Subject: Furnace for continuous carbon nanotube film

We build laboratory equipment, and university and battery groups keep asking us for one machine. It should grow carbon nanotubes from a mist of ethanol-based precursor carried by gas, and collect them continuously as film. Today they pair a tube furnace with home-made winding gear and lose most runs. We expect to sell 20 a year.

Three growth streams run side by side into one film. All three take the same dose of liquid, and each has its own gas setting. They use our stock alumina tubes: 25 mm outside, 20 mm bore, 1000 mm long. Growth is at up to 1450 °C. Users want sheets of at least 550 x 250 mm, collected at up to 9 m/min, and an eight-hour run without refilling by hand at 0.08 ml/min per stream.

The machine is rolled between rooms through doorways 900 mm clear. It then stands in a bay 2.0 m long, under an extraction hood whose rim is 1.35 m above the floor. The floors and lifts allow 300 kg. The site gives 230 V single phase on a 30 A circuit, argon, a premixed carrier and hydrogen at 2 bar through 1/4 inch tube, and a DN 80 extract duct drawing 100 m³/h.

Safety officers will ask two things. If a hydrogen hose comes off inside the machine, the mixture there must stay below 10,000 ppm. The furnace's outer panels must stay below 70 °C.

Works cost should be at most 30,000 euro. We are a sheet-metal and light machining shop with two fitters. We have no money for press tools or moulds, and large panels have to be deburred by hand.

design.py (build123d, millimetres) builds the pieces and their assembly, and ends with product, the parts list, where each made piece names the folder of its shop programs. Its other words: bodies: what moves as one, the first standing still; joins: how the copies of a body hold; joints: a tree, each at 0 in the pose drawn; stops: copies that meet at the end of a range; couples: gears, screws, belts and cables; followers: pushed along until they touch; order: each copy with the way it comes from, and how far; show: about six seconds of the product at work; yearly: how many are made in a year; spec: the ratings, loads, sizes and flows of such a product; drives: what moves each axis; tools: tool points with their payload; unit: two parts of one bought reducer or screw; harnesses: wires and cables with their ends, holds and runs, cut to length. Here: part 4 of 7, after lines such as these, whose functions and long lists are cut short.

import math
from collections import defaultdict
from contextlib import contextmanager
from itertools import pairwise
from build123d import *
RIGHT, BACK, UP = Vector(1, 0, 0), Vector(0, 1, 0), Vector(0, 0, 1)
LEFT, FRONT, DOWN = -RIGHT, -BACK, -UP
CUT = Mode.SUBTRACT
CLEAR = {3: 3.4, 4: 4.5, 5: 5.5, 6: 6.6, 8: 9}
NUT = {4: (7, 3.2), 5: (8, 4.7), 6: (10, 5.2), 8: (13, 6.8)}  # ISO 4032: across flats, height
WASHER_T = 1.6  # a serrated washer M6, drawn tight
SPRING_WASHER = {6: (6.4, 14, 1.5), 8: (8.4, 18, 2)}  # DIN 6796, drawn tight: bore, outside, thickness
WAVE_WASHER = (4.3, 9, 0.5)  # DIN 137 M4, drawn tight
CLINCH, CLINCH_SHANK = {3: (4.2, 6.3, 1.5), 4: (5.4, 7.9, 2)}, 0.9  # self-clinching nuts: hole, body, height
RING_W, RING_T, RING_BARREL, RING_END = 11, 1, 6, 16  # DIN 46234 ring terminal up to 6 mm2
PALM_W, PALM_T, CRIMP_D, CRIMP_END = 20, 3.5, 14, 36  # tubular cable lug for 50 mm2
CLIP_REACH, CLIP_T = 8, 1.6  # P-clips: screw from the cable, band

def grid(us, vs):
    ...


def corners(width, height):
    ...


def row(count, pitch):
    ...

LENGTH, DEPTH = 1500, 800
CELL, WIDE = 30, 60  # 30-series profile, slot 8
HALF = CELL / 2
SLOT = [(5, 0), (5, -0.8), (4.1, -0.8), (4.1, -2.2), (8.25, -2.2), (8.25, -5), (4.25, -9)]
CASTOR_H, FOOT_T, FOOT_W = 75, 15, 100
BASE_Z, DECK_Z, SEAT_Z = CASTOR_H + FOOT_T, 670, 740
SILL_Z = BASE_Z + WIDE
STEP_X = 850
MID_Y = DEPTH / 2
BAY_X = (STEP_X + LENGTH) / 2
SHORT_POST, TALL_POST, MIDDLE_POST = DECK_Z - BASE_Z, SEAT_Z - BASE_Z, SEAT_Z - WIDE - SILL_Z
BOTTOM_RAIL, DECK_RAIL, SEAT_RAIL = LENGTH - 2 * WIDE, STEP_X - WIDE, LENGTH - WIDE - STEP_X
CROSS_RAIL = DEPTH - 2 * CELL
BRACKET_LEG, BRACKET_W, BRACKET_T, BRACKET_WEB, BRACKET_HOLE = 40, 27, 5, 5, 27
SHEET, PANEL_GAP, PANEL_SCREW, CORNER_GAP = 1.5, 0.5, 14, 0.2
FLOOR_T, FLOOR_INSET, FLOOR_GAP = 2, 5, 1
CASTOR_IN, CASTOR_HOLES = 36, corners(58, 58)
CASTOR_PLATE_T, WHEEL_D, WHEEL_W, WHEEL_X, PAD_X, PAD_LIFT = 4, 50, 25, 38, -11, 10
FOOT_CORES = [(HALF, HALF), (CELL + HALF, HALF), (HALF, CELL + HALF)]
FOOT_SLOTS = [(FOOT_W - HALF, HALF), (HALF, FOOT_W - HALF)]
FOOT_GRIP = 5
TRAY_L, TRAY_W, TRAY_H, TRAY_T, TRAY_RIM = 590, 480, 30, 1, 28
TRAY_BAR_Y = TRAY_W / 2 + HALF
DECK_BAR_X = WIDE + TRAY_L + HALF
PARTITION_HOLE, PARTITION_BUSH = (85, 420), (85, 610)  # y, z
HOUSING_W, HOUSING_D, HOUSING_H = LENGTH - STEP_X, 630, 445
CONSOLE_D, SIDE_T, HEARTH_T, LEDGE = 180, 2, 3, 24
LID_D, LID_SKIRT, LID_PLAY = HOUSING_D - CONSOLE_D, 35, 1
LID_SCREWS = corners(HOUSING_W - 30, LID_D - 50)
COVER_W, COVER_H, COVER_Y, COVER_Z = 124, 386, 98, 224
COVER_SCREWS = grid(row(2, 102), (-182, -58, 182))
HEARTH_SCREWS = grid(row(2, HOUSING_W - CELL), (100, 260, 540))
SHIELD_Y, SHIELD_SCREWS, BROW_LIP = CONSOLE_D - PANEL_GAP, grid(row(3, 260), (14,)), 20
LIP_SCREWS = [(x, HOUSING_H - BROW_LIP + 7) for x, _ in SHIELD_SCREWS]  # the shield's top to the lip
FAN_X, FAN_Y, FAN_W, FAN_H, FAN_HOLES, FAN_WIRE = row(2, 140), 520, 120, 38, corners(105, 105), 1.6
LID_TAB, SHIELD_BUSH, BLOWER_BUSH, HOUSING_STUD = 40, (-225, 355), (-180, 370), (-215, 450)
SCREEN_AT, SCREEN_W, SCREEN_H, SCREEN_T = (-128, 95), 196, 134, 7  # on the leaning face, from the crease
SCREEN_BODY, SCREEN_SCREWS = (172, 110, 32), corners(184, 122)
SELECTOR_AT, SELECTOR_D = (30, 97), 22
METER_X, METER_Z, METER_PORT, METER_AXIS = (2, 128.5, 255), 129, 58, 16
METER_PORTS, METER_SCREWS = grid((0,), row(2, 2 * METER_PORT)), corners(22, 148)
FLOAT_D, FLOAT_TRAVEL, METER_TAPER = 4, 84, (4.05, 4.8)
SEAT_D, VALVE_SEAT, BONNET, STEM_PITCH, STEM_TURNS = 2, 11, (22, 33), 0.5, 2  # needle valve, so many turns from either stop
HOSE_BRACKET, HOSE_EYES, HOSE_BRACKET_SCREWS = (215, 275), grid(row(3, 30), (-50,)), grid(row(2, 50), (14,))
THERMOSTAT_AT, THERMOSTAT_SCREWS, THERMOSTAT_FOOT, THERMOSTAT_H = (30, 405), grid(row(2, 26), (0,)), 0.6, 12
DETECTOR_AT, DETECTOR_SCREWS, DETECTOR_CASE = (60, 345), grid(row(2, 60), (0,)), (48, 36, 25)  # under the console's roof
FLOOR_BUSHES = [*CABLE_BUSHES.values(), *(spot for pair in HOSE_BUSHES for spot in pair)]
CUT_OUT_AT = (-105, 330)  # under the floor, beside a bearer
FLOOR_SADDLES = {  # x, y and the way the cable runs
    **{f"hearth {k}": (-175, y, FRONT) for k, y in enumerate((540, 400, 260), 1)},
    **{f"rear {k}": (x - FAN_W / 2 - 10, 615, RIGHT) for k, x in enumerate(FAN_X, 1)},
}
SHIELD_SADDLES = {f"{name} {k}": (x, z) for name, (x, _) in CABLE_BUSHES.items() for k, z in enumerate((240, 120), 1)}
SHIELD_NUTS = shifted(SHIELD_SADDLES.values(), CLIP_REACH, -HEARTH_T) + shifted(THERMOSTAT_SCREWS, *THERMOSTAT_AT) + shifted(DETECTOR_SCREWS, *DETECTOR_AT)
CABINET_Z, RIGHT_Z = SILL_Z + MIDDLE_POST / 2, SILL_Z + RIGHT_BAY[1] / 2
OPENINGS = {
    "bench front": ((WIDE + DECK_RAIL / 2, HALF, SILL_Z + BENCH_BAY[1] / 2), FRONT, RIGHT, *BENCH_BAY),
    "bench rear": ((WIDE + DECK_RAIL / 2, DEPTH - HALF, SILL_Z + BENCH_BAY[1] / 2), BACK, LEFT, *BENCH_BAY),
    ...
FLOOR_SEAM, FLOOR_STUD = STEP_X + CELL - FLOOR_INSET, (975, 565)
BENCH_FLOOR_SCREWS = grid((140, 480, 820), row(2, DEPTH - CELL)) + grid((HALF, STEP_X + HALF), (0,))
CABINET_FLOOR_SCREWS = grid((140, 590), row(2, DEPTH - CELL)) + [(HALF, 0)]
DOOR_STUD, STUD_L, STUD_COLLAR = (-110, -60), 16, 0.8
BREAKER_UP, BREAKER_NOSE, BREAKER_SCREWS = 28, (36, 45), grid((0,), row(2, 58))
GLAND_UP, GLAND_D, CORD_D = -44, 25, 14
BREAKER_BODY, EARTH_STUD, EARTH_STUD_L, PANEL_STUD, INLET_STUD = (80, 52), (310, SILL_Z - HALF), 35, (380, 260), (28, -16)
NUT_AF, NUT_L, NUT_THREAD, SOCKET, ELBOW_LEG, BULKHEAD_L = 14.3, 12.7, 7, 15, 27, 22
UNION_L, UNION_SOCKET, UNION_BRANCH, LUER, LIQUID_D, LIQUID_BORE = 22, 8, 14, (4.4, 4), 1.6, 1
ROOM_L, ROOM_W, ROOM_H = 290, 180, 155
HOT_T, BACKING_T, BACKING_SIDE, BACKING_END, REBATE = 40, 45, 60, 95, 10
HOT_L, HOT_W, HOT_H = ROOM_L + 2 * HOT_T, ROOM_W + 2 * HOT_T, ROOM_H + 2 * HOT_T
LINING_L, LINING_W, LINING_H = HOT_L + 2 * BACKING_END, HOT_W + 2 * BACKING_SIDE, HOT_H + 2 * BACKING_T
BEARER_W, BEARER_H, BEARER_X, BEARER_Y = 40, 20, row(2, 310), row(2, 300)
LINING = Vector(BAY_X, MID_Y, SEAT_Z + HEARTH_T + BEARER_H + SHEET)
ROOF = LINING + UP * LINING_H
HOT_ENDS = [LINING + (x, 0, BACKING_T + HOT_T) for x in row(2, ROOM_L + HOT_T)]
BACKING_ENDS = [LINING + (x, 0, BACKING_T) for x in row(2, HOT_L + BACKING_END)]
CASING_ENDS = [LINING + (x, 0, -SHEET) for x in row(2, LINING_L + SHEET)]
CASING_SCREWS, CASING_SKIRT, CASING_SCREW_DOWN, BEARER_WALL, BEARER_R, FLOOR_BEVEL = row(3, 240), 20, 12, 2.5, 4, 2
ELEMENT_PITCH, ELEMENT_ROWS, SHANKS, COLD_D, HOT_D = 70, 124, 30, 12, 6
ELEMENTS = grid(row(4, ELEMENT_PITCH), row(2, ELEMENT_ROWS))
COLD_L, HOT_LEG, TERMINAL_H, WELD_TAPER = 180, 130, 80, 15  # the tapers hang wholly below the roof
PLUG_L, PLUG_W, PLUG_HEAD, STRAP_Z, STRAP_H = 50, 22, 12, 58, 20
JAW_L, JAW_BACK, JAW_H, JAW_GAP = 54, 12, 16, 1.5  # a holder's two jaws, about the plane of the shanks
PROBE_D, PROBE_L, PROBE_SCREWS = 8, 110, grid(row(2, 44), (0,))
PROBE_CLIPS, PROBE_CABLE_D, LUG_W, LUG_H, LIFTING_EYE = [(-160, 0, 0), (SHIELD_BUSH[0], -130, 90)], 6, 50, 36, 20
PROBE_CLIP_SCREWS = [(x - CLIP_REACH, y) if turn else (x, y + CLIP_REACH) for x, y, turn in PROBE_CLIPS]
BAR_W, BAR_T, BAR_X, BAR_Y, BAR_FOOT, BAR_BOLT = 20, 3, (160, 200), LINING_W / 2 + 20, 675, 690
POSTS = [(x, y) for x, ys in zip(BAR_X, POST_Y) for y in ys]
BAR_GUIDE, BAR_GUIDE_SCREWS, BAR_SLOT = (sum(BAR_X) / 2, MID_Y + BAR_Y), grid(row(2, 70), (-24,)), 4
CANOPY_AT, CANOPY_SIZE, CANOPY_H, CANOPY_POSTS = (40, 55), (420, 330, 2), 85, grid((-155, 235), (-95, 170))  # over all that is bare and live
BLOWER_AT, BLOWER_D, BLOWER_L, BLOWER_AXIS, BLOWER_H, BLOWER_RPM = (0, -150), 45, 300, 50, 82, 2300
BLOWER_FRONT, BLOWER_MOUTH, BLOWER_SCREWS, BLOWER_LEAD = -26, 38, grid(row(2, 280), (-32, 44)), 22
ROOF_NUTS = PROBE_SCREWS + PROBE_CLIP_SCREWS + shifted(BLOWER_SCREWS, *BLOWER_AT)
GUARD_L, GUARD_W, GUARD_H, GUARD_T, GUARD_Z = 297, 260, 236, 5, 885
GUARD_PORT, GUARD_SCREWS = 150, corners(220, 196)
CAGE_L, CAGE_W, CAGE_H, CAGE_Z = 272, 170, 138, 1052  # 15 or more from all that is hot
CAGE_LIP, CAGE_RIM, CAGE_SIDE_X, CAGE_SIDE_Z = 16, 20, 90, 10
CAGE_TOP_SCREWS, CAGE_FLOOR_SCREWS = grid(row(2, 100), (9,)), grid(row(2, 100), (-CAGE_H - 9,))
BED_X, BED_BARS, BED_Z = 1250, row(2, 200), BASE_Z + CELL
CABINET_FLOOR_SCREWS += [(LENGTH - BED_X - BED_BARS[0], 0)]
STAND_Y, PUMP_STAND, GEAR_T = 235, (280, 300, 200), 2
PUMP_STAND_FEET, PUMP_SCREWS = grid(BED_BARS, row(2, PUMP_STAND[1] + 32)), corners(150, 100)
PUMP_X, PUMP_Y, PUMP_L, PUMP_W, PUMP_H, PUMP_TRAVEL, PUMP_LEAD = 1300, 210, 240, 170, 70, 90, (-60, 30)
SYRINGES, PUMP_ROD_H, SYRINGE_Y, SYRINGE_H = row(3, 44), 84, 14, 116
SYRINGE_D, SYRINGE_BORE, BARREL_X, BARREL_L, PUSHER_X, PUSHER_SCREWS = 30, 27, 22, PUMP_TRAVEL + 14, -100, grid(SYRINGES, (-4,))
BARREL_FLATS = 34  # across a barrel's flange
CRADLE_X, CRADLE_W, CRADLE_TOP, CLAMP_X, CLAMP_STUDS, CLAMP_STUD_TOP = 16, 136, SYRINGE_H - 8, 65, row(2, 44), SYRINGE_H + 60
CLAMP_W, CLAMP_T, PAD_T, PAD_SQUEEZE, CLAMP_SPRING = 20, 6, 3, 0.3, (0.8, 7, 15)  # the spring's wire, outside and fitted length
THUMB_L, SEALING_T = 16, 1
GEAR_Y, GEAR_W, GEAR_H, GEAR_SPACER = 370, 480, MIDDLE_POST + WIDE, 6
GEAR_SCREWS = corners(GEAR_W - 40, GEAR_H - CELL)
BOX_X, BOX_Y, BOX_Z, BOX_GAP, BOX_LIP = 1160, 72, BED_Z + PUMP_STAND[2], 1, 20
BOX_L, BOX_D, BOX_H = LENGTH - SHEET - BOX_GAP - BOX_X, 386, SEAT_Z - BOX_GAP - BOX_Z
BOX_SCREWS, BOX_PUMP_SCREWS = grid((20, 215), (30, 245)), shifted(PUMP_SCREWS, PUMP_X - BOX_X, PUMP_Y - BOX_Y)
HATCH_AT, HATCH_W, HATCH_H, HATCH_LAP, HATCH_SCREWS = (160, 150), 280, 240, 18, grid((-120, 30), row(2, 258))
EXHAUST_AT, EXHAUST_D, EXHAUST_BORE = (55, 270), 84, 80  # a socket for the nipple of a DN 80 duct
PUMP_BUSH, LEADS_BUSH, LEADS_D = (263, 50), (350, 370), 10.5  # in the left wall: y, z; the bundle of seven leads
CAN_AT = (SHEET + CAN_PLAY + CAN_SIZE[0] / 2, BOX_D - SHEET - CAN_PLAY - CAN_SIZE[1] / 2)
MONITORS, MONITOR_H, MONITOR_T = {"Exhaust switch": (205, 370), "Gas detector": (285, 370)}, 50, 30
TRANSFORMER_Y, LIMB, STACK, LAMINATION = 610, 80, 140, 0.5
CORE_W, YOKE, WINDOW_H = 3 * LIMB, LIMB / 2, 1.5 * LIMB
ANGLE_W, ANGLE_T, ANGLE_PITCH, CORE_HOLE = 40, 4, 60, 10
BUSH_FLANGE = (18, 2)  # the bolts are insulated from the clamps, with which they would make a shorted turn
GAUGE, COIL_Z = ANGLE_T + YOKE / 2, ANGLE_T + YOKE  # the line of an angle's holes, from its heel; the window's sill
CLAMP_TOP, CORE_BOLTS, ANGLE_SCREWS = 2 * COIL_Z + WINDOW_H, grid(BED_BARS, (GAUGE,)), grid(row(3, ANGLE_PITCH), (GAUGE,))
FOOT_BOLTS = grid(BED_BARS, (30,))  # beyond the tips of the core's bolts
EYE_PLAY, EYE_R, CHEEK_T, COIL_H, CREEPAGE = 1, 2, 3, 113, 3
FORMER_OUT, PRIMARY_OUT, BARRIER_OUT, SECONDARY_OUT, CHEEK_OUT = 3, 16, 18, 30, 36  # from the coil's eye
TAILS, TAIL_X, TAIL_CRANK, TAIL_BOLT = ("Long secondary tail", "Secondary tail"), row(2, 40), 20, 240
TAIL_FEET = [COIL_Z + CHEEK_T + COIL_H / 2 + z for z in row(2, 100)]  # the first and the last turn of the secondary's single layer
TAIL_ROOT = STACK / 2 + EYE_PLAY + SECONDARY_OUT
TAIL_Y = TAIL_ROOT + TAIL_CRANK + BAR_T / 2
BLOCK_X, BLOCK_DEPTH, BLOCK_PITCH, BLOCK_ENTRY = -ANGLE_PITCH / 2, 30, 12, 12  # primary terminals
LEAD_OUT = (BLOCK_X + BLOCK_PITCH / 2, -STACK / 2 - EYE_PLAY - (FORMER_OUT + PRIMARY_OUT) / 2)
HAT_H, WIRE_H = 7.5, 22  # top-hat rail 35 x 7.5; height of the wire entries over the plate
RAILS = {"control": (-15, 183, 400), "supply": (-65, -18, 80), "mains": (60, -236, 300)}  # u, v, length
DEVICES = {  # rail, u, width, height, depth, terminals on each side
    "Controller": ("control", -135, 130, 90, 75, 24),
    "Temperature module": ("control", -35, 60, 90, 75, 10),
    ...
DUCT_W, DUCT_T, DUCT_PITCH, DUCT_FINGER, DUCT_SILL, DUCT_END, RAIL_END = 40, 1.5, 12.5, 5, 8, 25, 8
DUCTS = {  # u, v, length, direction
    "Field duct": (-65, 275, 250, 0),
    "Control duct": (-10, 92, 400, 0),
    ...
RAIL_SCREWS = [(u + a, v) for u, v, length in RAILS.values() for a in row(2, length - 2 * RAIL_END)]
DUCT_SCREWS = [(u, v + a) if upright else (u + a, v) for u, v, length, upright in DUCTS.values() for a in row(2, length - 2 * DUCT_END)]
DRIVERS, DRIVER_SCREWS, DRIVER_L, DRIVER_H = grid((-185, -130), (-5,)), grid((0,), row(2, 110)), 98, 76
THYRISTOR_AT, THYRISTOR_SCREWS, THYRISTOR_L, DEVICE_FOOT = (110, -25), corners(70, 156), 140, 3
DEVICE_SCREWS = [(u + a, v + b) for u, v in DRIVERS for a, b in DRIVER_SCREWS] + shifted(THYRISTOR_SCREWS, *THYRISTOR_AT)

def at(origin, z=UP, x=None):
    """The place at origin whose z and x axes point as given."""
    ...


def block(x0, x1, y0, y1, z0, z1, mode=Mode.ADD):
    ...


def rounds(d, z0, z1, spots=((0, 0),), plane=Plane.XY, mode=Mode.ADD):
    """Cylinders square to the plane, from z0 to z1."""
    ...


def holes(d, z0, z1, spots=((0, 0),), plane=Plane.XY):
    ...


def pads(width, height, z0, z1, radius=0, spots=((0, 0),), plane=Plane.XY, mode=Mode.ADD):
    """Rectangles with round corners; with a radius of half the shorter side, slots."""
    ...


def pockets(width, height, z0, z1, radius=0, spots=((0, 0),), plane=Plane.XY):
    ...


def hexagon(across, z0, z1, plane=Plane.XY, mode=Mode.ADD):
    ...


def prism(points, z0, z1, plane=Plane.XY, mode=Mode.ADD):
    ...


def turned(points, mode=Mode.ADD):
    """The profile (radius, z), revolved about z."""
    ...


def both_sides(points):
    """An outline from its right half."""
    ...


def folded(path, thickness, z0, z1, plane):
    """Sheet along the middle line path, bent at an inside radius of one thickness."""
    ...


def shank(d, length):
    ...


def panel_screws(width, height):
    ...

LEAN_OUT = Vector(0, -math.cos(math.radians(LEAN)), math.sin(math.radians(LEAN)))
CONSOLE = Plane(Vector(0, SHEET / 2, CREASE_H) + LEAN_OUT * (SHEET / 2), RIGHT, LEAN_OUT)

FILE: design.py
def make_syringe_barrel():
    r, end = SYRINGE_D / 2, BARREL_L
    with BuildPart() as barrel:
        turned([(SYRINGE_BORE / 2, 0), (r + 6, 0), (r + 6, 3), (r, 3), (r, end + 3), (LUER[0] / 2, end + 3),
                (LUER[1] / 2, end + 3 + UNION_SOCKET), (1, end + 3 + UNION_SOCKET), (1, end), (SYRINGE_BORE / 2, end)])
        turned([(3.6, end + 3), (5.5, end + 3), (5.5, end + 8.5), (3.6, end + 8.5)])
        pockets(r, 2 * r, 0, 3, 0, grid(row(2, BARREL_FLATS + r), (0,)))  # flats, which keep it from rolling
    return barrel.part


def make_syringe_plunger():
    r, length = SYRINGE_BORE / 2 - 0.02, BARREL_X + 14 - PUSHER_X - 15
    with BuildPart() as plunger:
        turned([(0, 0), (14, 0), (14, 3), (6, 3), (6, length - 12), (r, length - 12), (r, length), (0, length)])
    return plunger.part


# ---- Transformer


def make_core():
    """The E laminations, legs upward."""
    with BuildPart() as core:
        pads(CORE_W, STACK, ANGLE_T, COIL_Z + WINDOW_H)
        pockets(YOKE, STACK, COIL_Z, COIL_Z + WINDOW_H, 0, grid(row(2, LIMB + YOKE), (0,)))
        holes(CORE_HOLE, -STACK / 2, STACK / 2, CORE_BOLTS, Plane.XZ)
    return core.part


def make_core_yoke():
    """The I laminations."""
    with BuildPart() as yoke:
        Box(CORE_W, STACK, YOKE)
        holes(CORE_HOLE, -STACK / 2, STACK / 2, grid(BED_BARS, (0,)), Plane.XZ)
    return yoke.part


def make_core_angle():
    """Its origin is on its heel. Two are the feet, and two carry terminals, guide and eye bolts."""
    with BuildPart() as angle:
        prism([(0, 0), (ANGLE_W, 0), (ANGLE_W, ANGLE_T), (ANGLE_T, ANGLE_T), (ANGLE_T, ANGLE_W), (0, ANGLE_W)], -CORE_W / 2, CORE_W / 2, Plane.YZ)
        holes(CORE_HOLE, -ANGLE_T, 0, CORE_BOLTS, Plane.XZ)
        holes(CLEAR[6], 0, ANGLE_T, FOOT_BOLTS)
        holes(4, 0, ANGLE_T, ANGLE_SCREWS)
    return angle.part


def make_core_strap():
    """It ties a bolt of the yoke to the one under it, so that the eye bolts lift the whole core."""
    span = CLAMP_TOP - 2 * GAUGE
    with BuildPart() as strap:
        pads(22, span + 22, 0, SHEET, 11)
        holes(CORE_HOLE, 0, SHEET, grid((0,), row(2, span)))
    return strap.part


def make_bolt_bush():
    """Its neck reaches through strap and angle into the core, and centres the bolt there."""
    bore, neck, (flange, thickness) = 4.1, CORE_HOLE / 2 - 0.1, BUSH_FLANGE
    with BuildPart() as sleeve:
        turned([(bore, -12), (neck, -12), (neck, 0), (flange / 2, 0), (flange / 2, thickness), (bore, thickness)])
    return sleeve.part


def coil_ring(inner, outer, z0, z1):
    """A ring round the middle limb, between two distances from the coil's eye."""
    with BuildPart() as layer:
        for build, mode in ((outer, Mode.ADD), (inner, CUT)):
            pads(LIMB + 2 * (EYE_PLAY + build), STACK + 2 * (EYE_PLAY + build), z0, z1, EYE_R + build, mode=mode)
    return layer.part


def make_coil_former():
    return coil_ring(0, FORMER_OUT, 0, COIL_H)


def make_primary_winding():
    return coil_ring(FORMER_OUT, PRIMARY_OUT, CREEPAGE, COIL_H - CREEPAGE)


def make_coil_barrier():
    return coil_ring(PRIMARY_OUT, BARRIER_OUT, 0, COIL_H)


def make_secondary_winding():
    return coil_ring(BARRIER_OUT, SECONDARY_OUT, CREEPAGE, COIL_H - CREEPAGE)


def make_coil_cheek():
    with BuildPart() as cheek:
        add(coil_ring(0, CHEEK_OUT, 0, CHEEK_T))
        pockets(2 * BLOCK_PITCH, 8, 0, CHEEK_T, 4, [LEAD_OUT])
    return cheek.part


def secondary_tail(k):
    """It leaves its own turn squarely, and rises 20 clear of the others."""
    path = [(TAIL_ROOT, TAIL_FEET[k]), (TAIL_Y, TAIL_FEET[k]), (TAIL_Y, TAIL_BOLT + 12)]
    with BuildPart() as tail:
        folded(path, BAR_T, -BAR_W / 2, BAR_W / 2, Plane.YZ)
        holes(CLEAR[8], -TAIL_Y - BAR_T, 0, [(0, TAIL_BOLT)], Plane.XZ)
    return tail.part


def make_long_secondary_tail():
    return secondary_tail(0)


def make_secondary_tail():
    return secondary_tail(1)


def make_tail_guide():
    """It steadies the tails against the spanner; its origin is on the heel of the upper rear angle."""
    reach = TAIL_Y - STACK / 2
    with BuildPart() as guide:
        pads(2 * ANGLE_PITCH + 24, reach - GAUGE + 24, 0, CHEEK_T, 5, [(0, (GAUGE + reach) / 2)])
        pockets(BAR_W + BAR_SLOT, BAR_SLOT, 0, CHEEK_T, BAR_SLOT / 2, grid(TAIL_X, (reach,)))
        holes(CLEAR[4], 0, CHEEK_T, ANGLE_SCREWS[::2])
    return guide.part


def make_primary_terminals():
    ways = row(3, BLOCK_PITCH)
    with BuildPart() as body:
        pads(ANGLE_PITCH + 12, 16, 0, DEVICE_FOOT, 3)
        pads(3 * BLOCK_PITCH + 4, BLOCK_DEPTH, 0, 28, 2)
        holes(6, 22, 28, grid(ways, row(2, BLOCK_DEPTH / 2)))
        pockets(7, 2, BLOCK_ENTRY - 3.5, BLOCK_ENTRY + 3.5, 0, grid(ways, row(2, BLOCK_DEPTH)))
        holes(CLEAR[4], 0, DEVICE_FOOT, grid(row(2, ANGLE_PITCH), (0,)))
    return body.part


def make_eye_bolt():
    with BuildPart() as bolt:  # DIN 580 M6
        turned([*shank(6, 13), (10, 0), (10, 2), (7, 6), (0, 6)])
        with Locations(at((0, 0, 18.5), FRONT)):
            Torus(14, 4)
    return bolt.part


# ---- Electrics


def make_ring_terminal(d):
    """Its origin is under the hole; the wire leaves along x."""
    with BuildPart() as terminal:
        rounds(RING_W, 0, RING_T)
        block(0, RING_END, -2, 2, 0, RING_T)
        rounds(RING_BARREL - 0.2, RING_END - 7, RING_END, [(0, RING_BARREL / 2)], Plane.YZ)
        holes(CLEAR[d], 0, RING_T)
    return terminal.part


def make_cable_lug():
    """Its origin is under the palm's hole; the cable leaves along x."""
    barrel = [(0, CRIMP_D / 2)]
    with BuildPart() as lug:
        prism([(-10, -PALM_W / 2, 8), (16, -PALM_W / 2, 3), (16, PALM_W / 2, 3), (-10, PALM_W / 2, 8)], 0, PALM_T)
        rounds(CRIMP_D - 0.2, 13, CRIMP_END, barrel, Plane.YZ)
        holes(8.4, 0, PALM_T)
    return lug.part


def make_gear_plate():
    with BuildPart() as plate:
        pads(GEAR_W, GEAR_H, -GEAR_T, 0, 4)
        holes(CLEAR[6], -GEAR_T, 0, GEAR_SCREWS)
        holes(CLINCH[4][0], -GEAR_T, 0, RAIL_SCREWS + DUCT_SCREWS + DEVICE_SCREWS)
    return plate.part


def make_mounting_rail(length):
    with BuildPart() as rail:
        prism(both_sides([(13.5, 0), (13.5, HAT_H - 1), (17.5, HAT_H - 1), (17.5, HAT_H), (12.5, HAT_H), (12.5, 1)]), -length / 2, length / 2, Plane.YZ)
        holes(CLEAR[4], 0, 1, grid(row(2, length - 2 * RAIL_END), (0,)))
    return rail.part

def make_rail_device(name):
    """A case that clips over a 35 mm rail; wires enter from above and below, and are clamped from the shoulders."""
    width, height, depth, ways = DEVICES[name][2:]
    shoulder, entry, across = 0.7 * depth, min(7, 0.6 * width / ways), row(ways, width / ways)
    clip = [(17.5, 0), (17.5, -1), (17, -1), (17.8, -4), (19, -4), (19, 0)]
    with BuildPart() as device:
        prism(both_sides([*clip, (height / 2, 0), (height / 2, shoulder), (height / 2 - 14, shoulder), (height / 2 - 14, depth)]), -width / 2, width / 2, Plane.YZ)
        holes(entry, shoulder - 4, shoulder, grid(across, row(2, height - 14)))
        pockets(entry, 2, WIRE_H - HAT_H - entry / 2, WIRE_H - HAT_H + entry / 2, 0, grid(across, row(2, height)))
    return device.part


def make_duct(name):
    """Slotted wiring duct along x; its fingers are broken out where wires leave it."""
    length = DUCTS[name][2]
    count = int(length / DUCT_PITCH)
    exits = [Plane(PLACES[name][0]).to_local_coords(spot) for spot in DUCT_EXITS[name]]
    broken = {(x, math.copysign(DUCT_W / 2, spot.Y)) for spot in exits for x in row(count - 1, DUCT_PITCH) if abs(x - spot.X) < DUCT_PITCH}
    with BuildPart() as duct:
        pads(length, DUCT_W, 0, DUCT_W)
        pockets(length, DUCT_W - 2 * DUCT_T, DUCT_T, DUCT_W - DUCT_T)
        pockets(length, DUCT_W - 4 * DUCT_T, DUCT_T, DUCT_W)
        pockets(DUCT_PITCH - DUCT_FINGER, DUCT_W, DUCT_SILL, DUCT_W, 0, grid(row(count, DUCT_PITCH), (0,)))
        if broken:
            pockets(DUCT_PITCH, DUCT_W / 2, DUCT_SILL, DUCT_W, 0, sorted(broken))
        holes(CLEAR[4], 0, DUCT_T, grid(row(2, length - 2 * DUCT_END), (0,)))
    return duct.part


def make_duct_cover(name):
    half, lip = DUCTS[name][2] / 2, DUCT_W / 2 - 2 * DUCT_T
    hook = [(lip, 0), (lip, -DUCT_T), (lip + 0.5, -DUCT_T), (lip - 0.3, -4), (lip - 1, -4), (lip - 1, 0)]
    with BuildPart() as cover:
        prism(both_sides([(DUCT_W / 2, DUCT_T), (DUCT_W / 2, 0), *hook]), -half, half, Plane.YZ)
    return cover.part


def make_stepper_driver():
    with BuildPart() as driver:
        pads(34, 120, 0, DEVICE_FOOT)
        pads(34, DRIVER_L, 0, DRIVER_H)
        pockets(6, 4, DEVICE_FOOT, DRIVER_H, 0, grid((-14,), row(10, 9)))
        holes(CLEAR[4], 0, DEVICE_FOOT, DRIVER_SCREWS)
    return driver.part


def make_thyristor_unit():
    with BuildPart() as unit:
        pads(90, 170, 0, DEVICE_FOOT)
        pads(90, THYRISTOR_L, 0, 120)
        pockets(6, THYRISTOR_L, 50, 120, 0, grid(row(9, 9.5), (0,)))  # the fins stand clear of the ducts
        holes(CLEAR[4], 0, DEVICE_FOOT, THYRISTOR_SCREWS)
    return unit.part


def make_breaker():
    """Its origin is the back of the inlet plate."""
    with BuildPart() as breaker:
        pads(BREAKER_NOSE[0], BREAKER_BODY[0], -BREAKER_BODY[1], 0)
        pads(*BREAKER_NOSE, 0, 9)
        pockets(30.2, 18, -3, 9)
        rounds(3, -16, 16, [(0, 4)], Plane.YZ)
        holes(3, -6, 0, BREAKER_SCREWS)
    return breaker.part


def make_breaker_toggle():
    with BuildPart() as toggle:
        rounds(12, -15, 15, plane=Plane.YZ)
        block(-15, 15, -2.5, 2.5, 0, 15)
        holes(3.1, -15, 15, plane=Plane.YZ)
    return toggle.part


def make_cord_gland():
    with BuildPart() as gland:  # M25 x 1.5
        turned([(0, -11), (GLAND_D / 2, -11), (GLAND_D / 2, 24), (14.5, 24), (14.5, 34, 6), (0, 34)])
        hexagon(33, 0, 6)
        hexagon(30, 11, 25)
        holes(CORD_D, -11, 34)
    return gland.part


# ---- Where each copy stands, in the order in which it is fitted
# Medium threadlocker goes on the set screws, the ball screw's nuts, the core's bolts, and the screws of fans, pivots and cam.

PLACES, BODIES, JOINS, JOINTS, MEMBERS, MOUNTS = defaultdict(list), defaultdict(list, frame=[]), [], [], [], {}
BENCHES = [[]]  # the steps of the whole machine, then those of each group that is being built aside


def place(piece, places, body=None):
    names = []
    for location in places if isinstance(places, list) else [places]:
        PLACES[piece].append(location)
        names.append(f"{piece}-{len(PLACES[piece])}")
    if body:
        BODIES[body] += names
    return names


def put(names, way=None, travel=None, then=None, **how):
    """A step of the order: way leads from the copies' place outward, and then is a further move."""
    if then is not None:
        how["path"] = [way * travel, then]
    elif way is not None:
        how |= {"from": way, "travel": travel or WIDE}
    if names:
        BENCHES[-1].append({"put": names, **how})
    return names


def fit(piece, places, way=None, travel=None, body=None, **how):
    return put(place(piece, places, body), way, travel, **how)


@contextmanager
def group(name, way=None, travel=None, **how):
    BENCHES.append([])
    yield BENCHES[-1]
    steps = BENCHES.pop()
    BENCHES[-1].append({"group": name, "steps": steps})
    put(["@" + name], way, travel, **how)


def join(how, firsts, seconds):
    JOINS.extend([first, second, how] for first in firsts for second in seconds)


def joint(name, kind, on, where, axis, **more):
    JOINTS.append({"name": name, "type": kind, "on": on, "moves": more.pop("moves", name), "at": where, "axis": axis, **more})


def point(frame, *local):
    return (frame * Pos(*local)).position


def normal(frame):
    return Vector([round(v, 9) for v in frame.z_axis.direction])


def screws(kind, frame, spots, z=0, behind=False, body=None, travel=None, then=None):
    """Screws or nuts at the spots of a frame, seated at its height z, from its front or from behind."""
    places = [frame * Pos(u, v, z) * Rot(X=180 * behind) for u, v in spots]
    return fit(kind, places, normal(places[0]), travel, body, then=then)


def clinch(d, frame, spots, z, sheet, behind=True):
    """Nuts, pressed into the sheet's face at the height z of the frame."""
    join("press", screws(f"Clinch nut M{d}", frame, spots, z, behind, travel=10), sheet)


def slot_screws(kind, seats, out, grip, travel=None, then=None):
    """Screws into T-nuts, which were slid into the profile behind each seat."""
    places = []
    for seat in map(Vector, seats):
        for plane, width, length, nuts in MEMBERS:
            inside = plane.to_local_coords(seat - out * 5)
            if abs(inside.X) < width / 2 and abs(inside.Y) < HALF and 0 < inside.Z < length:
                nuts += place("T-nut", at(seat, out, plane.z_dir))
                places.append(at(seat + out * grip, out, plane.z_dir))
    return fit(kind, places, out, travel, then=then)


def member(piece, length, start, along, across, way, covered=(), width=WIDE):
    """A profile with its T-nuts, and strips in the slots of the covered faces."""
    frame, nuts = at(start, along, across), []
    with group(f"{piece.lower()} {len(PLACES[piece]) + 1}", way) as steps:
        bar = fit(piece, frame)
        steps.append({"put": nuts, "from": along, "travel": length})
        for out in covered:
            seats = [out * (width / 2)] if abs(out.dot(across)) else [out * HALF + across * u for u in row(width // CELL, CELL)]
            join("snap", fit(f"Slot strip {length}", [at(Vector(start) + seat, along, out.cross(along)) for seat in seats], out), bar)
    MEMBERS.append((Plane(frame), width, length, nuts))


def brackets(frames, way):
    fit("Corner bracket", frames, way, 2 * CELL)
    seats = defaultdict(list)
    for frame in frames:
        for seat, out in (((BRACKET_HOLE, 0, 0), frame.y_axis), ((0, BRACKET_HOLE, 0), frame.x_axis)):
            seats[tuple(round(v) for v in out.direction)].append(point(frame, *seat))
    for out, spots in seats.items():
        slot_screws("Cap screw M6x12", spots, Vector(out), BRACKET_T, BRACKET_LEG - BRACKET_T, way * WIDE)


def face_of(opening):
    middle, out, across, *_ = OPENINGS[opening]
    return at(Vector(middle) + out * HALF, out, across)


def fasten_panel(opening):
    screws("Button screw M5x8", face_of(opening), panel_screws(*OPENINGS[opening][3:]))


def fit_panel(piece, opening):
    fit(piece, face_of(opening), OPENINGS[opening][1])
    fasten_panel(opening)


def bush(piece, location, sheet):
    join("snap", fit(piece, location, normal(location), 15), [sheet])


def stick_mounts():
    """Tie mounts go on as soon as what carries them is there."""
    for name, (copy, spot, out, along) in TIES.items():
        if name not in MOUNTS and copy.rsplit("-", 1)[0] in PLACES:
            MOUNTS[name] = fit("Tie mount", at(spot, out, along), out, 80)[0]
            join("glue", [MOUNTS[name]], [copy])


def screw_saddles(names, **how):
    """Where the furnace warms the sheet, no mount relies on glue."""
    seats = [at(*TIES[name][1:]) for name in names]
    MOUNTS.update(zip(names, fit("Tie saddle", seats, normal(seats[0]), **how)))
    fit("Button screw M3x6", [seat * Pos(0, CLIP_REACH, CLIP_T) for seat in seats], normal(seats[0]), **how)


def earth_nuts(d, stud, z, *stacks, body=None):
    """One nut is tight on the stud; each further nut clamps a stack of ring terminals, which point the given ways."""
    out = normal(stud)
    for ways in ([], *stacks):
        for way in ways:
            fit(f"Ring terminal M{d}", at(point(stud, 0, 0, z), out, way), out, 40, body)
            z += RING_T
        fit(f"Nut M{d}", stud * Pos(Z=z), out, 40, body)
        z += NUT[d][1]


def bolt_lug(end):
    """A cable lug on the back of a bar; the spring washer keeps the lap tight as it warms and cools."""
    screws("Cap screw M8x20", end, [(0, 0)], -BAR_T, behind=True)
    fit("Cable lug", end, BACK)
    screws("Spring washer M8", end, [(0, 0)], PALM_T)
    screws("Nut M8", end, [(0, 0)], PALM_T + SPRING_WASHER[8][2])


FLOOR_EARTH = Pos(*FLOOR_STUD, BASE_Z)


def fit_long_side(y, out):
    member("Bottom rail", BOTTOM_RAIL, (WIDE, y, BASE_Z + CELL), RIGHT, UP, out, [out])
    member("Short post", SHORT_POST, (CELL, y, BASE_Z), UP, RIGHT, out, [out, LEFT])
    member("Tall post", TALL_POST, (LENGTH - CELL, y, BASE_Z), UP, RIGHT, out, [out, RIGHT])
    member("Middle post", MIDDLE_POST, (STEP_X + CELL, y, SILL_Z), UP, RIGHT, out, [out])
    member("Deck rail", DECK_RAIL, (WIDE, y, DECK_Z - CELL), RIGHT, UP, out, [out, UP])
    member("Furnace rail", SEAT_RAIL, (STEP_X, y, SEAT_Z - CELL), RIGHT, UP, out, [out, UP] if y > HOUSING_D else [out])


def fit_frame():
    fit_long_side(HALF, FRONT)
    for x, z, across, covered in (
        (HALF, BASE_Z + CELL, UP, [LEFT]), (STEP_X + HALF, BASE_Z + CELL, UP, []), (LENGTH - HALF, BASE_Z + CELL, UP, [RIGHT]),
        (CELL, DECK_Z - HALF, RIGHT, [UP, LEFT]), (STEP_X + HALF, SEAT_Z - CELL, UP, [LEFT]), (LENGTH - CELL, SEAT_Z - HALF, RIGHT, [RIGHT]),
    ):
        member("Cross rail", CROSS_RAIL, (x, CELL, z), BACK, across, UP, covered)
    member("Cross bar", CROSS_RAIL, (DECK_BAR_X, CELL, DECK_Z - HALF), BACK, RIGHT, UP, [UP], CELL)
    for x in BED_BARS:
        member("Cross bar", CROSS_RAIL, (BED_X + x, CELL, BASE_Z + HALF), BACK, RIGHT, BACK, [], CELL)
    for y in row(2, 2 * TRAY_BAR_Y):
        member("Tray bar", TRAY_L, (WIDE, MID_Y + y, DECK_Z - HALF), RIGHT, BACK, UP, [], CELL)
    fit_long_side(DEPTH - HALF, BACK)
    for middle, out, across, width, height in OPENINGS.values():
        turns = zip(corners(width, height), (0, 270, 90, 180))
        brackets([at(middle, out, across) * Pos(u, v) * Rot(Z=turn) for (u, v), turn in turns], out)
    turns = zip(corners(BED_BARS[1] * 2 + CELL, CROSS_RAIL), (90, 180, 0, 270))
    brackets([Pos(BED_X + u, MID_Y + v, BASE_Z + HALF) * Rot(Z=turn) for (u, v), turn in turns], UP)
    bench, cabinet = Pos(0, MID_Y, BASE_Z), Pos(LENGTH, MID_Y, BASE_Z) * Rot(Z=180)
    fit("Bench floor", bench * Pos(Z=-FLOOR_T), DOWN)
    with group("cabinet floor", DOWN):
        join("weld", fit("Cabinet floor", cabinet * Pos(Z=-FLOOR_T)), fit("Welded earth stud", FLOOR_EARTH, UP))
    for frame, spots in ((bench, BENCH_FLOOR_SCREWS), (cabinet, CABINET_FLOOR_SCREWS)):
        slot_screws("Button screw M6x10", [point(frame, *spot) for spot in spots], DOWN, FLOOR_T)


def fit_castors():
    for k, (x, y, heading) in enumerate(((0, 0, 0), (LENGTH, 0, -90), (LENGTH, DEPTH, -90), (0, DEPTH, 0))):
        corner = Pos(x, y, CASTOR_H) * Rot(Z=90 * k)
        fit("Foot plate", corner, DOWN)
        screws("Cap screw M8x20", corner, [FOOT_CORES[0], FOOT_CORES[1 + k % 2]], FOOT_T - FOOT_GRIP, behind=True)
        slot_screws("Cap screw M6x12", [point(corner, *spot, FOOT_T) for spot in FOOT_SLOTS], DOWN, FOOT_GRIP)
        castor = Pos(point(corner, CASTOR_IN, CASTOR_IN, -CASTOR_H)) * Rot(Z=heading)
        axle, spindle = castor * Pos(WHEEL_X, 0, WHEEL_D / 2) * Rot(X=90), castor * Pos(PAD_X, 0)
        swivel, wheel, pad = f"castor {k + 1}", f"wheel {k + 1}", f"levelling pad {k + 1}"
        parts = place("Castor plate", castor) + place("Castor body", castor, swivel) + place("Castor wheel", axle, wheel)
        jack = place("Castor thumbwheel", spindle, swivel) + place("Castor pad", spindle, pad)
        put(parts + jack, DOWN)
        screws("Cap screw M6x16", castor, CASTOR_HOLES, CASTOR_H - CASTOR_PLATE_T, behind=True)
        joint(swivel, "hinge", "frame", point(castor, 0, 0, CASTOR_H - 2 * CASTOR_PLATE_T), UP)
        joint(wheel, "hinge", swivel, axle.position, normal(axle))
        joint(pad, "slide", swivel, point(spindle, 0, 0, WHEEL_D / 2), UP, range=[0, PAD_LIFT], holds_by=jack)


GEAR = at((STEP_X + CELL + GEAR_SPACER + GEAR_T, GEAR_Y, CABINET_Z), RIGHT)
PUMP, TRANSFORMER = Pos(PUMP_X, PUMP_Y, BOX_Z + SHEET + SEALING_T), Pos(BED_X, TRANSFORMER_Y, BED_Z)
BOX = Pos(BOX_X, BOX_Y, BOX_Z)
CAN = BOX * Pos(*CAN_AT, SHEET)
HATCH = BOX * Location(Plane.XZ) * Pos(*HATCH_AT)
FRAME_EARTH = at((LENGTH - CELL, *EARTH_STUD), LEFT)


def fit_gear_plate():
    screws("Plate spacer", GEAR, GEAR_SCREWS, -GEAR_T - GEAR_SPACER)
    with group("gear plate", path=[RIGHT * 20, UP * SEAT_Z]):
        clinch(4, GEAR, RAIL_SCREWS + DUCT_SCREWS + DEVICE_SCREWS, -GEAR_T, fit("Gear plate", GEAR))
        rails = {name: fit(f"Mounting rail {length}", GEAR * Pos(u, v), RIGHT) for name, (u, v, length) in RAILS.items()}
        screws("Button screw M4x6", GEAR, RAIL_SCREWS, 1)
        for piece, (u, v, _, turn) in DUCTS.items():
            fit(piece, GEAR * Pos(u, v) * Rot(Z=turn), RIGHT)
        screws("Button screw M4x6", GEAR, DUCT_SCREWS, DUCT_T)
        for piece, (rail, u, *_) in DEVICES.items():
            join("snap", fit(piece, GEAR * Pos(u, RAILS[rail][1], HAT_H), RIGHT), rails[rail])
        fit("Stepper driver", [GEAR * Pos(*spot) for spot in DRIVERS], RIGHT)
        fit("Thyristor unit", GEAR * Pos(*THYRISTOR_AT), RIGHT)
        screws("Button screw M4x8", GEAR, DEVICE_SCREWS, DEVICE_FOOT)
    slot_screws("Cap screw M6x16", [point(GEAR, *spot, -GEAR_T - GEAR_SPACER) for spot in GEAR_SCREWS], RIGHT, GEAR_T + GEAR_SPACER, 25)


def fit_cabinet():
    fit_panel("Partition", "middle")
    bush("Grommet", at((STEP_X + CELL, *PARTITION_HOLE), RIGHT, DOWN), "Partition-1")
    bush("Small grommet", at((STEP_X + CELL - SHEET, *PARTITION_BUSH), LEFT), "Partition-1")
    slot_screws("Earth stud", [FRAME_EARTH.position], LEFT, EARTH_STUD_L + SLOT[-1][1])  # its point bites through the anodising
    fit("Serrated washer", FRAME_EARTH, LEFT)
    earth_nuts(6, FRAME_EARTH, WASHER_T, [FRONT], [BACK, UP])  # the cord's core has a nut of its own
    earth_nuts(5, FLOOR_EARTH, STUD_COLLAR, [LEFT])


def fit_transformer():
    coil, heel, top = TRANSFORMER * Pos(Z=COIL_Z + CHEEK_T), Pos(0, STACK / 2), Pos(Z=CLAMP_TOP)
    rear, front = sides = [TRANSFORMER * heel, TRANSFORMER * Rot(Z=180) * heel]
    middle, bolts = TRANSFORMER * at((0, 0, CLAMP_TOP / 2), FRONT), grid(BED_BARS, row(2, CLAMP_TOP - 2 * GAUGE))
    with group("transformer", UP):
        core = fit("Core", TRANSFORMER)
        with group("coil", UP, CLAMP_TOP):
            layers = [fit("Coil former", coil), *(fit(piece, coil, in_place="wound") for piece in ("Primary winding", "Coil barrier", "Secondary winding"))]
            for piece, x in zip(TAILS, TAIL_X):
                join("weld", fit(piece, TRANSFORMER * Pos(x, 0), BACK), layers[-1])  # TIG, to the ends of both strips
            cheeks = fit("Coil cheek", coil * Pos(Z=-CHEEK_T), DOWN) + fit("Coil cheek", coil * Pos(Z=COIL_H), UP, COIL_H)
            for first, second in pairwise([cheeks, *layers]):
                join("glue", first, second)  # impregnating varnish
        join("glue", fit("Core yoke", TRANSFORMER * Pos(Z=CLAMP_TOP - GAUGE), UP, 2 * WIDE) + cheeks[:1], core)  # epoxy, cured in the press
        for side in sides:
            out = side.y_axis.direction
            fit("Core angle", side, out)
            fit("Core angle", side * top * Rot(Y=180), UP, 2 * WIDE)
            screws("Core strap", at(middle.position, out), grid(BED_BARS, (0,)), STACK / 2 + ANGLE_T)
            screws("Bolt bush", at(middle.position, out), bolts, STACK / 2 + ANGLE_T + SHEET)
        grip = STACK / 2 + ANGLE_T + SHEET + BUSH_FLANGE[1]
        screws("Cap screw M8x170", middle, bolts, grip, travel=CORE_W)
        screws("Spring washer M8", middle, bolts, -grip, behind=True)
        screws("Nut M8", middle, bolts, -grip - SPRING_WASHER[8][2], behind=True)
        for side in sides:
            screws("Eye bolt", side * top, FOOT_BOLTS[1:])
            screws("Nut M6", side * top, FOOT_BOLTS[1:], -ANGLE_T, behind=True, travel=15, then=side.x_axis.direction * WIDE)
        fit("Tail guide", rear * top, UP)
        screws("Button screw M4x8", rear * top, ANGLE_SCREWS[::2], CHEEK_T)
        fit("Primary terminals", TRANSFORMER * top * Pos(BLOCK_X, -STACK / 2 - GAUGE), UP)
        screws("Button screw M4x8", front * top, ANGLE_SCREWS[1:], DEVICE_FOOT)
    for side in sides:
        clear = side.y_axis.direction * CELL
        screws("Serrated washer", side, FOOT_BOLTS, ANGLE_T, travel=WIDE, then=clear)  # they earth the cross bars
        slot_screws("Cap screw M6x14", [point(side, *spot) for spot in FOOT_BOLTS], UP, ANGLE_T + WASHER_T, WIDE, clear)
    for x in TAIL_X:
        bolt_lug(TRANSFORMER * at((x, TAIL_Y + BAR_T / 2, TAIL_BOLT), BACK, UP))


def fit_feed_box():
    with group("pump stand", UP):
        clinch(4, BOX, BOX_SCREWS, -GEAR_T, fit("Pump stand", Pos(BED_X, STAND_Y, BED_Z)))
    slot_screws("Button screw M6x10", [(BED_X + x, STAND_Y + y, BED_Z) for x, y in PUMP_STAND_FEET], UP, GEAR_T)
    with group("feed box", path=[LEFT * WIDE, FRONT * (CELL + 2), UP * HOUSING_H]):
        walls = fit("Feed box", BOX)
        duct = fit("Exhaust duct", BOX * at((EXHAUST_AT[0], BOX_D, EXHAUST_AT[1]), BACK), BACK)
        tray = fit("Drip tray", BOX, DOWN)
        join("weld", tray + duct, walls)  # TIG, tight all round
        join("weld", fit("Can fence", CAN, UP), tray)  # TIG, stitched
        clinch(4, HATCH, HATCH_SCREWS, -SHEET, walls)
        for piece, spot in (("Small grommet", PUMP_BUSH), ("Large grommet", LEADS_BUSH)):
            bush(piece, BOX * at((0, *spot), LEFT), walls[0])
        for piece, spot in MONITORS.items():
            seat = BOX * at((0, *spot), LEFT, FRONT)
            fit(piece, seat, LEFT)
            screws("Switch nut", seat, [(0, 0)], -SHEET, behind=True)
    screws("Sealing washer", BOX, BOX_SCREWS + BOX_PUMP_SCREWS, SHEET)
    screws("Button screw M4x8", BOX, BOX_SCREWS, SHEET + SEALING_T)
    join("rests", fit("Stock can", CAN, UP, 2 * WIDE, then=FRONT * (2 * WIDE)), tray)


def fit_pump():
    syringe = PUMP * Pos(0, SYRINGE_Y, SYRINGE_H)
    pusher, barrels = (syringe * at((x, 0, 0), RIGHT) for x in (PUSHER_X, BARREL_X))
    clamp, studs = syringe * Pos(CLAMP_X, 0, SYRINGE_D / 2 - PAD_SQUEEZE + PAD_T), grid((0,), CLAMP_STUDS)
    with group("pump", UP, HOUSING_H):
        put(place("Pump case", PUMP) + place("Pump pusher", pusher, "pusher"))
        glass = place("Syringe barrel", [barrels * Pos(y, 0) for y in SYRINGES])
        for barrel, y in zip(glass, SYRINGES):
            put([barrel] + place("Syringe plunger", pusher * Pos(y, 0, 15), "pusher"), UP, 2 * WIDE)
        with group("syringe clamp", UP):
            bar, pad = fit("Syringe clamp", clamp), fit("Clamp pad", clamp * Pos(Z=-PAD_T), DOWN)
            join("glue", bar, pad)
        screws("Clamp spring", clamp, studs, CLAMP_T)  # together they press the pad on with 40 N
        screws("Knurled nut", clamp, studs, CLAMP_T + CLAMP_SPRING[2])
        screws("Thumb screw", pusher, PUSHER_SCREWS, 15 - THUMB_L, behind=True, body="pusher")
    screws("Button screw M4x10", PUMP, PUMP_SCREWS, -SEALING_T - SHEET - GEAR_T, behind=True)
    for barrel, union in zip(glass, screws("Luer union", barrels, grid(SYRINGES, (0,)), BARREL_L + 3)):
        join("press", [union], [barrel])  # Luer taper
    joint("feed", "slide", "frame", point(pusher, 0, PUMP_ROD_H - SYRINGE_H, 11), RIGHT, moves="pusher", range=[0, PUMP_TRAVEL])


HOUSING = Pos(BAY_X, 0, SEAT_Z)
HOUSING_EARTH = HOUSING * at(HOUSING_STUD, DOWN)
SCREEN, SELECTOR_SEAT = (HOUSING * Location(CONSOLE) * Pos(*spot) for spot in (SCREEN_AT, SELECTOR_AT))
COVERS = [at(Vector(BAY_X, COVER_Y, SEAT_Z + COVER_Z) + out * (HOUSING_W / 2), out, UP.cross(out)) for out in (LEFT, RIGHT)]
LID, GUARD = HOUSING * Pos(0, CONSOLE_D + LID_D / 2, HOUSING_H - SHEET), at((STEP_X, MID_Y, GUARD_Z), LEFT, FRONT)
CAGE, CAGE_MIDDLE = at((LENGTH, MID_Y, CAGE_Z), RIGHT), at((LENGTH + CAGE_L / 2, MID_Y, CAGE_Z), UP, FRONT)
CAGE_SIDES = [at((LENGTH + CAGE_L / 2 + CAGE_SIDE_X, MID_Y, CAGE_Z - CAGE_H + CAGE_SIDE_Z), out) for out in (FRONT, BACK)]


def fit_housing():
    from_above = {"travel": CONSOLE_D + WIDE, "then": UP * HOUSING_H}
    with group("housing", UP):
        floor = fit("Housing floor", HOUSING)
        sides = []
        for piece, x, out, cover in zip(("Housing left", "Housing right"), (STEP_X, LENGTH), (LEFT, RIGHT), COVERS):
            with group(piece.lower(), out):
                side = fit(piece, Pos(x, 0, SEAT_Z))
                clinch(4, cover, COVER_SCREWS, -SIDE_T, side)
                clinch(4, LID, [spot for spot in LID_SCREWS if spot[0] * out.X > 0], -SIDE_T, side)
                if out == LEFT:
                    clinch(4, GUARD, GUARD_SCREWS, -SIDE_T, side)
                else:
                    clinch(4, CAGE, CAGE_TOP_SCREWS + CAGE_FLOOR_SCREWS, -SIDE_T, side)
            sides += side
        with group("housing front", FRONT):
            front = fit("Housing front", HOUSING)
            clinch(3, HOUSING * Location(Plane.XZ), LIP_SCREWS, SHEET - SHIELD_Y, front, behind=False)
        ends = front + fit("Housing back", HOUSING * Pos(0, HOUSING_D), BACK)
        join("weld", sides + ends, floor)  # TIG, ground flush
        join("weld", ends, sides)
        join("weld", fit("Welded earth stud", HOUSING_EARTH, DOWN), floor)
        earth_nuts(5, HOUSING_EARTH, STUD_COLLAR, [BACK])
        screw_saddles(FLOOR_SADDLES)
        cut_out = HOUSING * at(CUT_OUT_AT, DOWN)
        fit("Overheat thermostat", cut_out, DOWN)
        screws("Button screw M3x6", cut_out, THERMOSTAT_SCREWS, THERMOSTAT_FOOT)
    for spot in FLOOR_BUSHES:
        bush("Floor grommet", HOUSING * Pos(*spot, HEARTH_T), "Housing floor-1")
    slot_screws("Button screw M6x10", [point(HOUSING, *spot) for spot in HEARTH_SCREWS], UP, HEARTH_T, 25)
    from_behind = {"travel": WIDE + 6, "then": BACK * MID_Y}
    for k, x in enumerate(FAN_X, 1):
        fan = HOUSING * Pos(x, FAN_Y, -FAN_H)
        put(place("Fan", fan) + place("Fan rotor", fan, f"fan {k}"), DOWN, **from_behind)
        joint(f"fan {k}", "hinge", "frame", point(fan, 0, 0, FAN_H / 2), DOWN)
        fit("Fan guard", fan, DOWN, **from_behind)
        screws("Cap screw M4x45", fan, FAN_HOLES, -FAN_WIRE, behind=True, **from_behind)
    hanger = HOUSING * Pos(*HOSE_BRACKET)
    fit("Hose bracket", hanger, DOWN)
    screws("Button screw M4x6", hanger, HOSE_BRACKET_SCREWS, -SHEET, behind=True)
    for x, z in HOSE_EYES:
        bush("Small grommet", hanger * at((x, 0, z), FRONT), "Hose bracket-1")
    put(place("Touch panel", SCREEN) + place("Touch glass", SCREEN) + place("Display", SCREEN), LEAN_OUT)
    screws("Button screw M3x6", SCREEN, SCREEN_SCREWS, -SHEET, behind=True, **from_above)
    switch = put(place("Selector body", SELECTOR_SEAT) + place("Selector knob", SELECTOR_SEAT * Rot(Z=-45), "selector"), LEAN_OUT)
    fit("Selector contacts", SELECTOR_SEAT * Pos(Z=-SHEET), -LEAN_OUT, **from_above)
    joint("selector", "hinge", "frame", point(SELECTOR_SEAT, 0, 0, 5), LEAN_OUT, range=[0, 90], holds_by=switch)
    for k, x in enumerate(METER_X):
        meter, valve, ball = HOUSING * at((x, 0, METER_Z), FRONT), f"needle valve {k + 1}", f"float {k + 1}"
        rest = meter * Pos(0, -FLOAT_TRAVEL / 2, METER_AXIS)
        pair = place("Flowmeter frame", meter) + place("Flowmeter knob", meter * Pos(0, -METER_PORT), valve)
        put(pair + place("Flowmeter glass", meter) + place("Flowmeter float", rest, ball), FRONT)
        screws("Flowmeter nut", meter, METER_PORTS, -SHEET, behind=True, **from_above)
        screws("Hose nut", meter, METER_PORTS, NUT_THREAD - BULKHEAD_L, behind=True, **from_above)
        joint(valve, "screw", "frame", point(meter, 0, -METER_PORT, sum(BONNET) / 2), FRONT, pitch=STEM_PITCH, range=row(2, 720 * STEM_TURNS), holds_by=pair)
        joint(ball, "slide", "frame", rest.position, UP, range=[0, FLOAT_TRAVEL], holds_by="load")
    shield = HOUSING * Pos(0, SHIELD_Y, HEARTH_T)
    thermostat, detector = (shield * Location(Plane.XZ) * Pos(*spot) for spot in (THERMOSTAT_AT, DETECTOR_AT))
    with group("heat shield", UP):
        sheet = fit("Heat shield", shield)
        clinch(3, shield * Location(Plane.XZ), SHIELD_NUTS, -SHEET, sheet)
    screws("Button screw M4x8", shield, SHIELD_SCREWS, SHEET)
    screws("Button screw M3x6", HOUSING * Location(Plane.XZ), LIP_SCREWS, -SHIELD_Y - SHEET, behind=True)
    from_the_side = {"travel": SHIELD_Y - COVER_Y, "then": RIGHT * HOUSING_W + DOWN * CONSOLE_D}
    fit("Thermostat", thermostat, FRONT, **from_the_side)
    screws("Button screw M3x6", thermostat, THERMOSTAT_SCREWS, THERMOSTAT_FOOT, **from_the_side)
    fit("Console detector", detector, FRONT, **from_the_side)
    screws("Button screw M3x6", detector, DETECTOR_SCREWS, SHEET, **from_the_side)
    screw_saddles(SHIELD_SADDLES, travel=SHIELD_Y - COVER_Y, then=LEFT * HOUSING_W)
    for x, z in (SHIELD_BUSH, BLOWER_BUSH):
        bush("Small grommet", at(point(shield, x, 0, z), FRONT), "Heat shield-1")

def fit_chamber():
    floor, roof = Pos(LINING), Pos(ROOF)
    with group("hot chamber", UP, HOUSING_H):
        casing = fit("Casing", floor)
        ends = fit("Casing outlet end", Pos(CASING_ENDS[0]), LEFT) + fit("Casing inlet end", Pos(CASING_ENDS[1]), RIGHT)
        bearers = fit("Casing bearer", [floor * Pos(x, 0, -SHEET - BEARER_H) for x in BEARER_X], DOWN)
        join("weld", ends + bearers, casing)  # TIG, stitched
        fit("Backing floor", floor, UP, LINING_H + 10)
        fit("Backing side", [floor * Pos(0, y, BACKING_T) for y in row(2, HOT_W + BACKING_SIDE)], UP, LINING_H + 10)
        fit("Backing outlet end", Pos(BACKING_ENDS[0]), UP, LINING_H + 10)
        fit("Backing inlet end", Pos(BACKING_ENDS[1]), UP, LINING_H + 10)
        fit("Lining floor", floor * Pos(Z=BACKING_T), UP, LINING_H + 10)
        fit("Lining outlet end", Pos(HOT_ENDS[0]), UP, LINING_H + 10)
        fit("Lining inlet end", Pos(HOT_ENDS[1]), UP, LINING_H + 10)
        fit("Lining side", [floor * Pos(0, y, BACKING_T + HOT_T) for y in row(2, ROOM_W + HOT_T)], UP, LINING_H + 10)
        fit("Lining roof", roof * Pos(Z=-BACKING_T - HOT_T), UP, LINING_H + 10)
        fit("Backing roof", roof * Pos(Z=-BACKING_T), UP, LINING_H + 10)
        with group("casing lid", UP):
            lid = fit("Casing lid", roof)
            join("press", fit("Clinch stud", [roof * Pos(*spot) for spot in POSTS + CANOPY_POSTS], DOWN), lid)
            clinch(3, roof, ROOF_NUTS, 0, lid)
        for out in (FRONT, BACK):
            screws("Button screw M3x6", at(ROOF + DOWN * CASING_SCREW_DOWN, out), grid(CASING_SCREWS, (0,)), LINING_W / 2 + 2 * SHEET)
    for y, out in zip(BEARER_Y, (FRONT, BACK)):
        screws("Cap screw M5x12", HOUSING * Pos(0, MID_Y), grid(BEARER_X, (y,)), behind=True, travel=3 * WIDE, then=out * MID_Y)
    elements = []
    for k, spot in enumerate(ELEMENTS):
        with group(f"element {k + 1}", UP, LINING_H):
            elements += fit("Heating element", roof * Pos(*spot))
            plug = fit("Element plug", roof * Pos(*spot), UP, COLD_L)
            jaw = roof * Pos(*spot, PLUG_HEAD)
            holder = fit("Element holder", jaw, FRONT) + fit("Element holder", jaw * Rot(Z=180), BACK)
            screws("Button screw M4x30", jaw * Location(Plane.XZ), [(0, JAW_H / 2)], JAW_BACK)
            screws("Wave washer", jaw * Location(Plane.XZ), [(0, JAW_H / 2)], -JAW_BACK, behind=True)  # the hot bolt outgrows the jaws by 0.04
            screws("Nut M4", jaw * Location(Plane.XZ), [(0, JAW_H / 2)], -JAW_BACK - WAVE_WASHER[2], behind=True)
        join("rests", holder, plug)
        join("rests", plug, ["Backing roof-1"])
    for k, (x, y) in enumerate(ELEMENTS[:-2]):
        strap = fit("Element strap", roof * Pos(x + ELEMENT_PITCH / 2, y, STRAP_Z), UP)
        join("clamp", strap, [elements[k], elements[k + 2]])
    join("clamp", fit("Bridge strap", roof * Pos(ELEMENTS[0][0] - SHANKS / 2, 0, STRAP_Z) * Rot(Z=90), UP), elements[:2])
    fit("Thermocouple", roof * Pos(Z=SHEET), UP, COLD_L)
    screws("Button screw M3x6", roof, PROBE_SCREWS, SHEET + 3)
    fit("Steel clip", [roof * Pos(x, y, SHEET) * Rot(Z=turn) for x, y, turn in PROBE_CLIPS], UP)
    screws("Button screw M3x6", roof, PROBE_CLIP_SCREWS, SHEET + CLIP_T)
    blower = roof * Pos(*BLOWER_AT, SHEET)
    axle = at(point(blower, 0, 0, BLOWER_AXIS), LEFT)
    put(place("Blower", blower) + place("Blower rotor", axle, "blower"), UP, 2 * WIDE)
    screws("Button screw M3x6", blower, BLOWER_SCREWS, SHEET)
    joint("blower", "hinge", "frame", axle.position, LEFT)
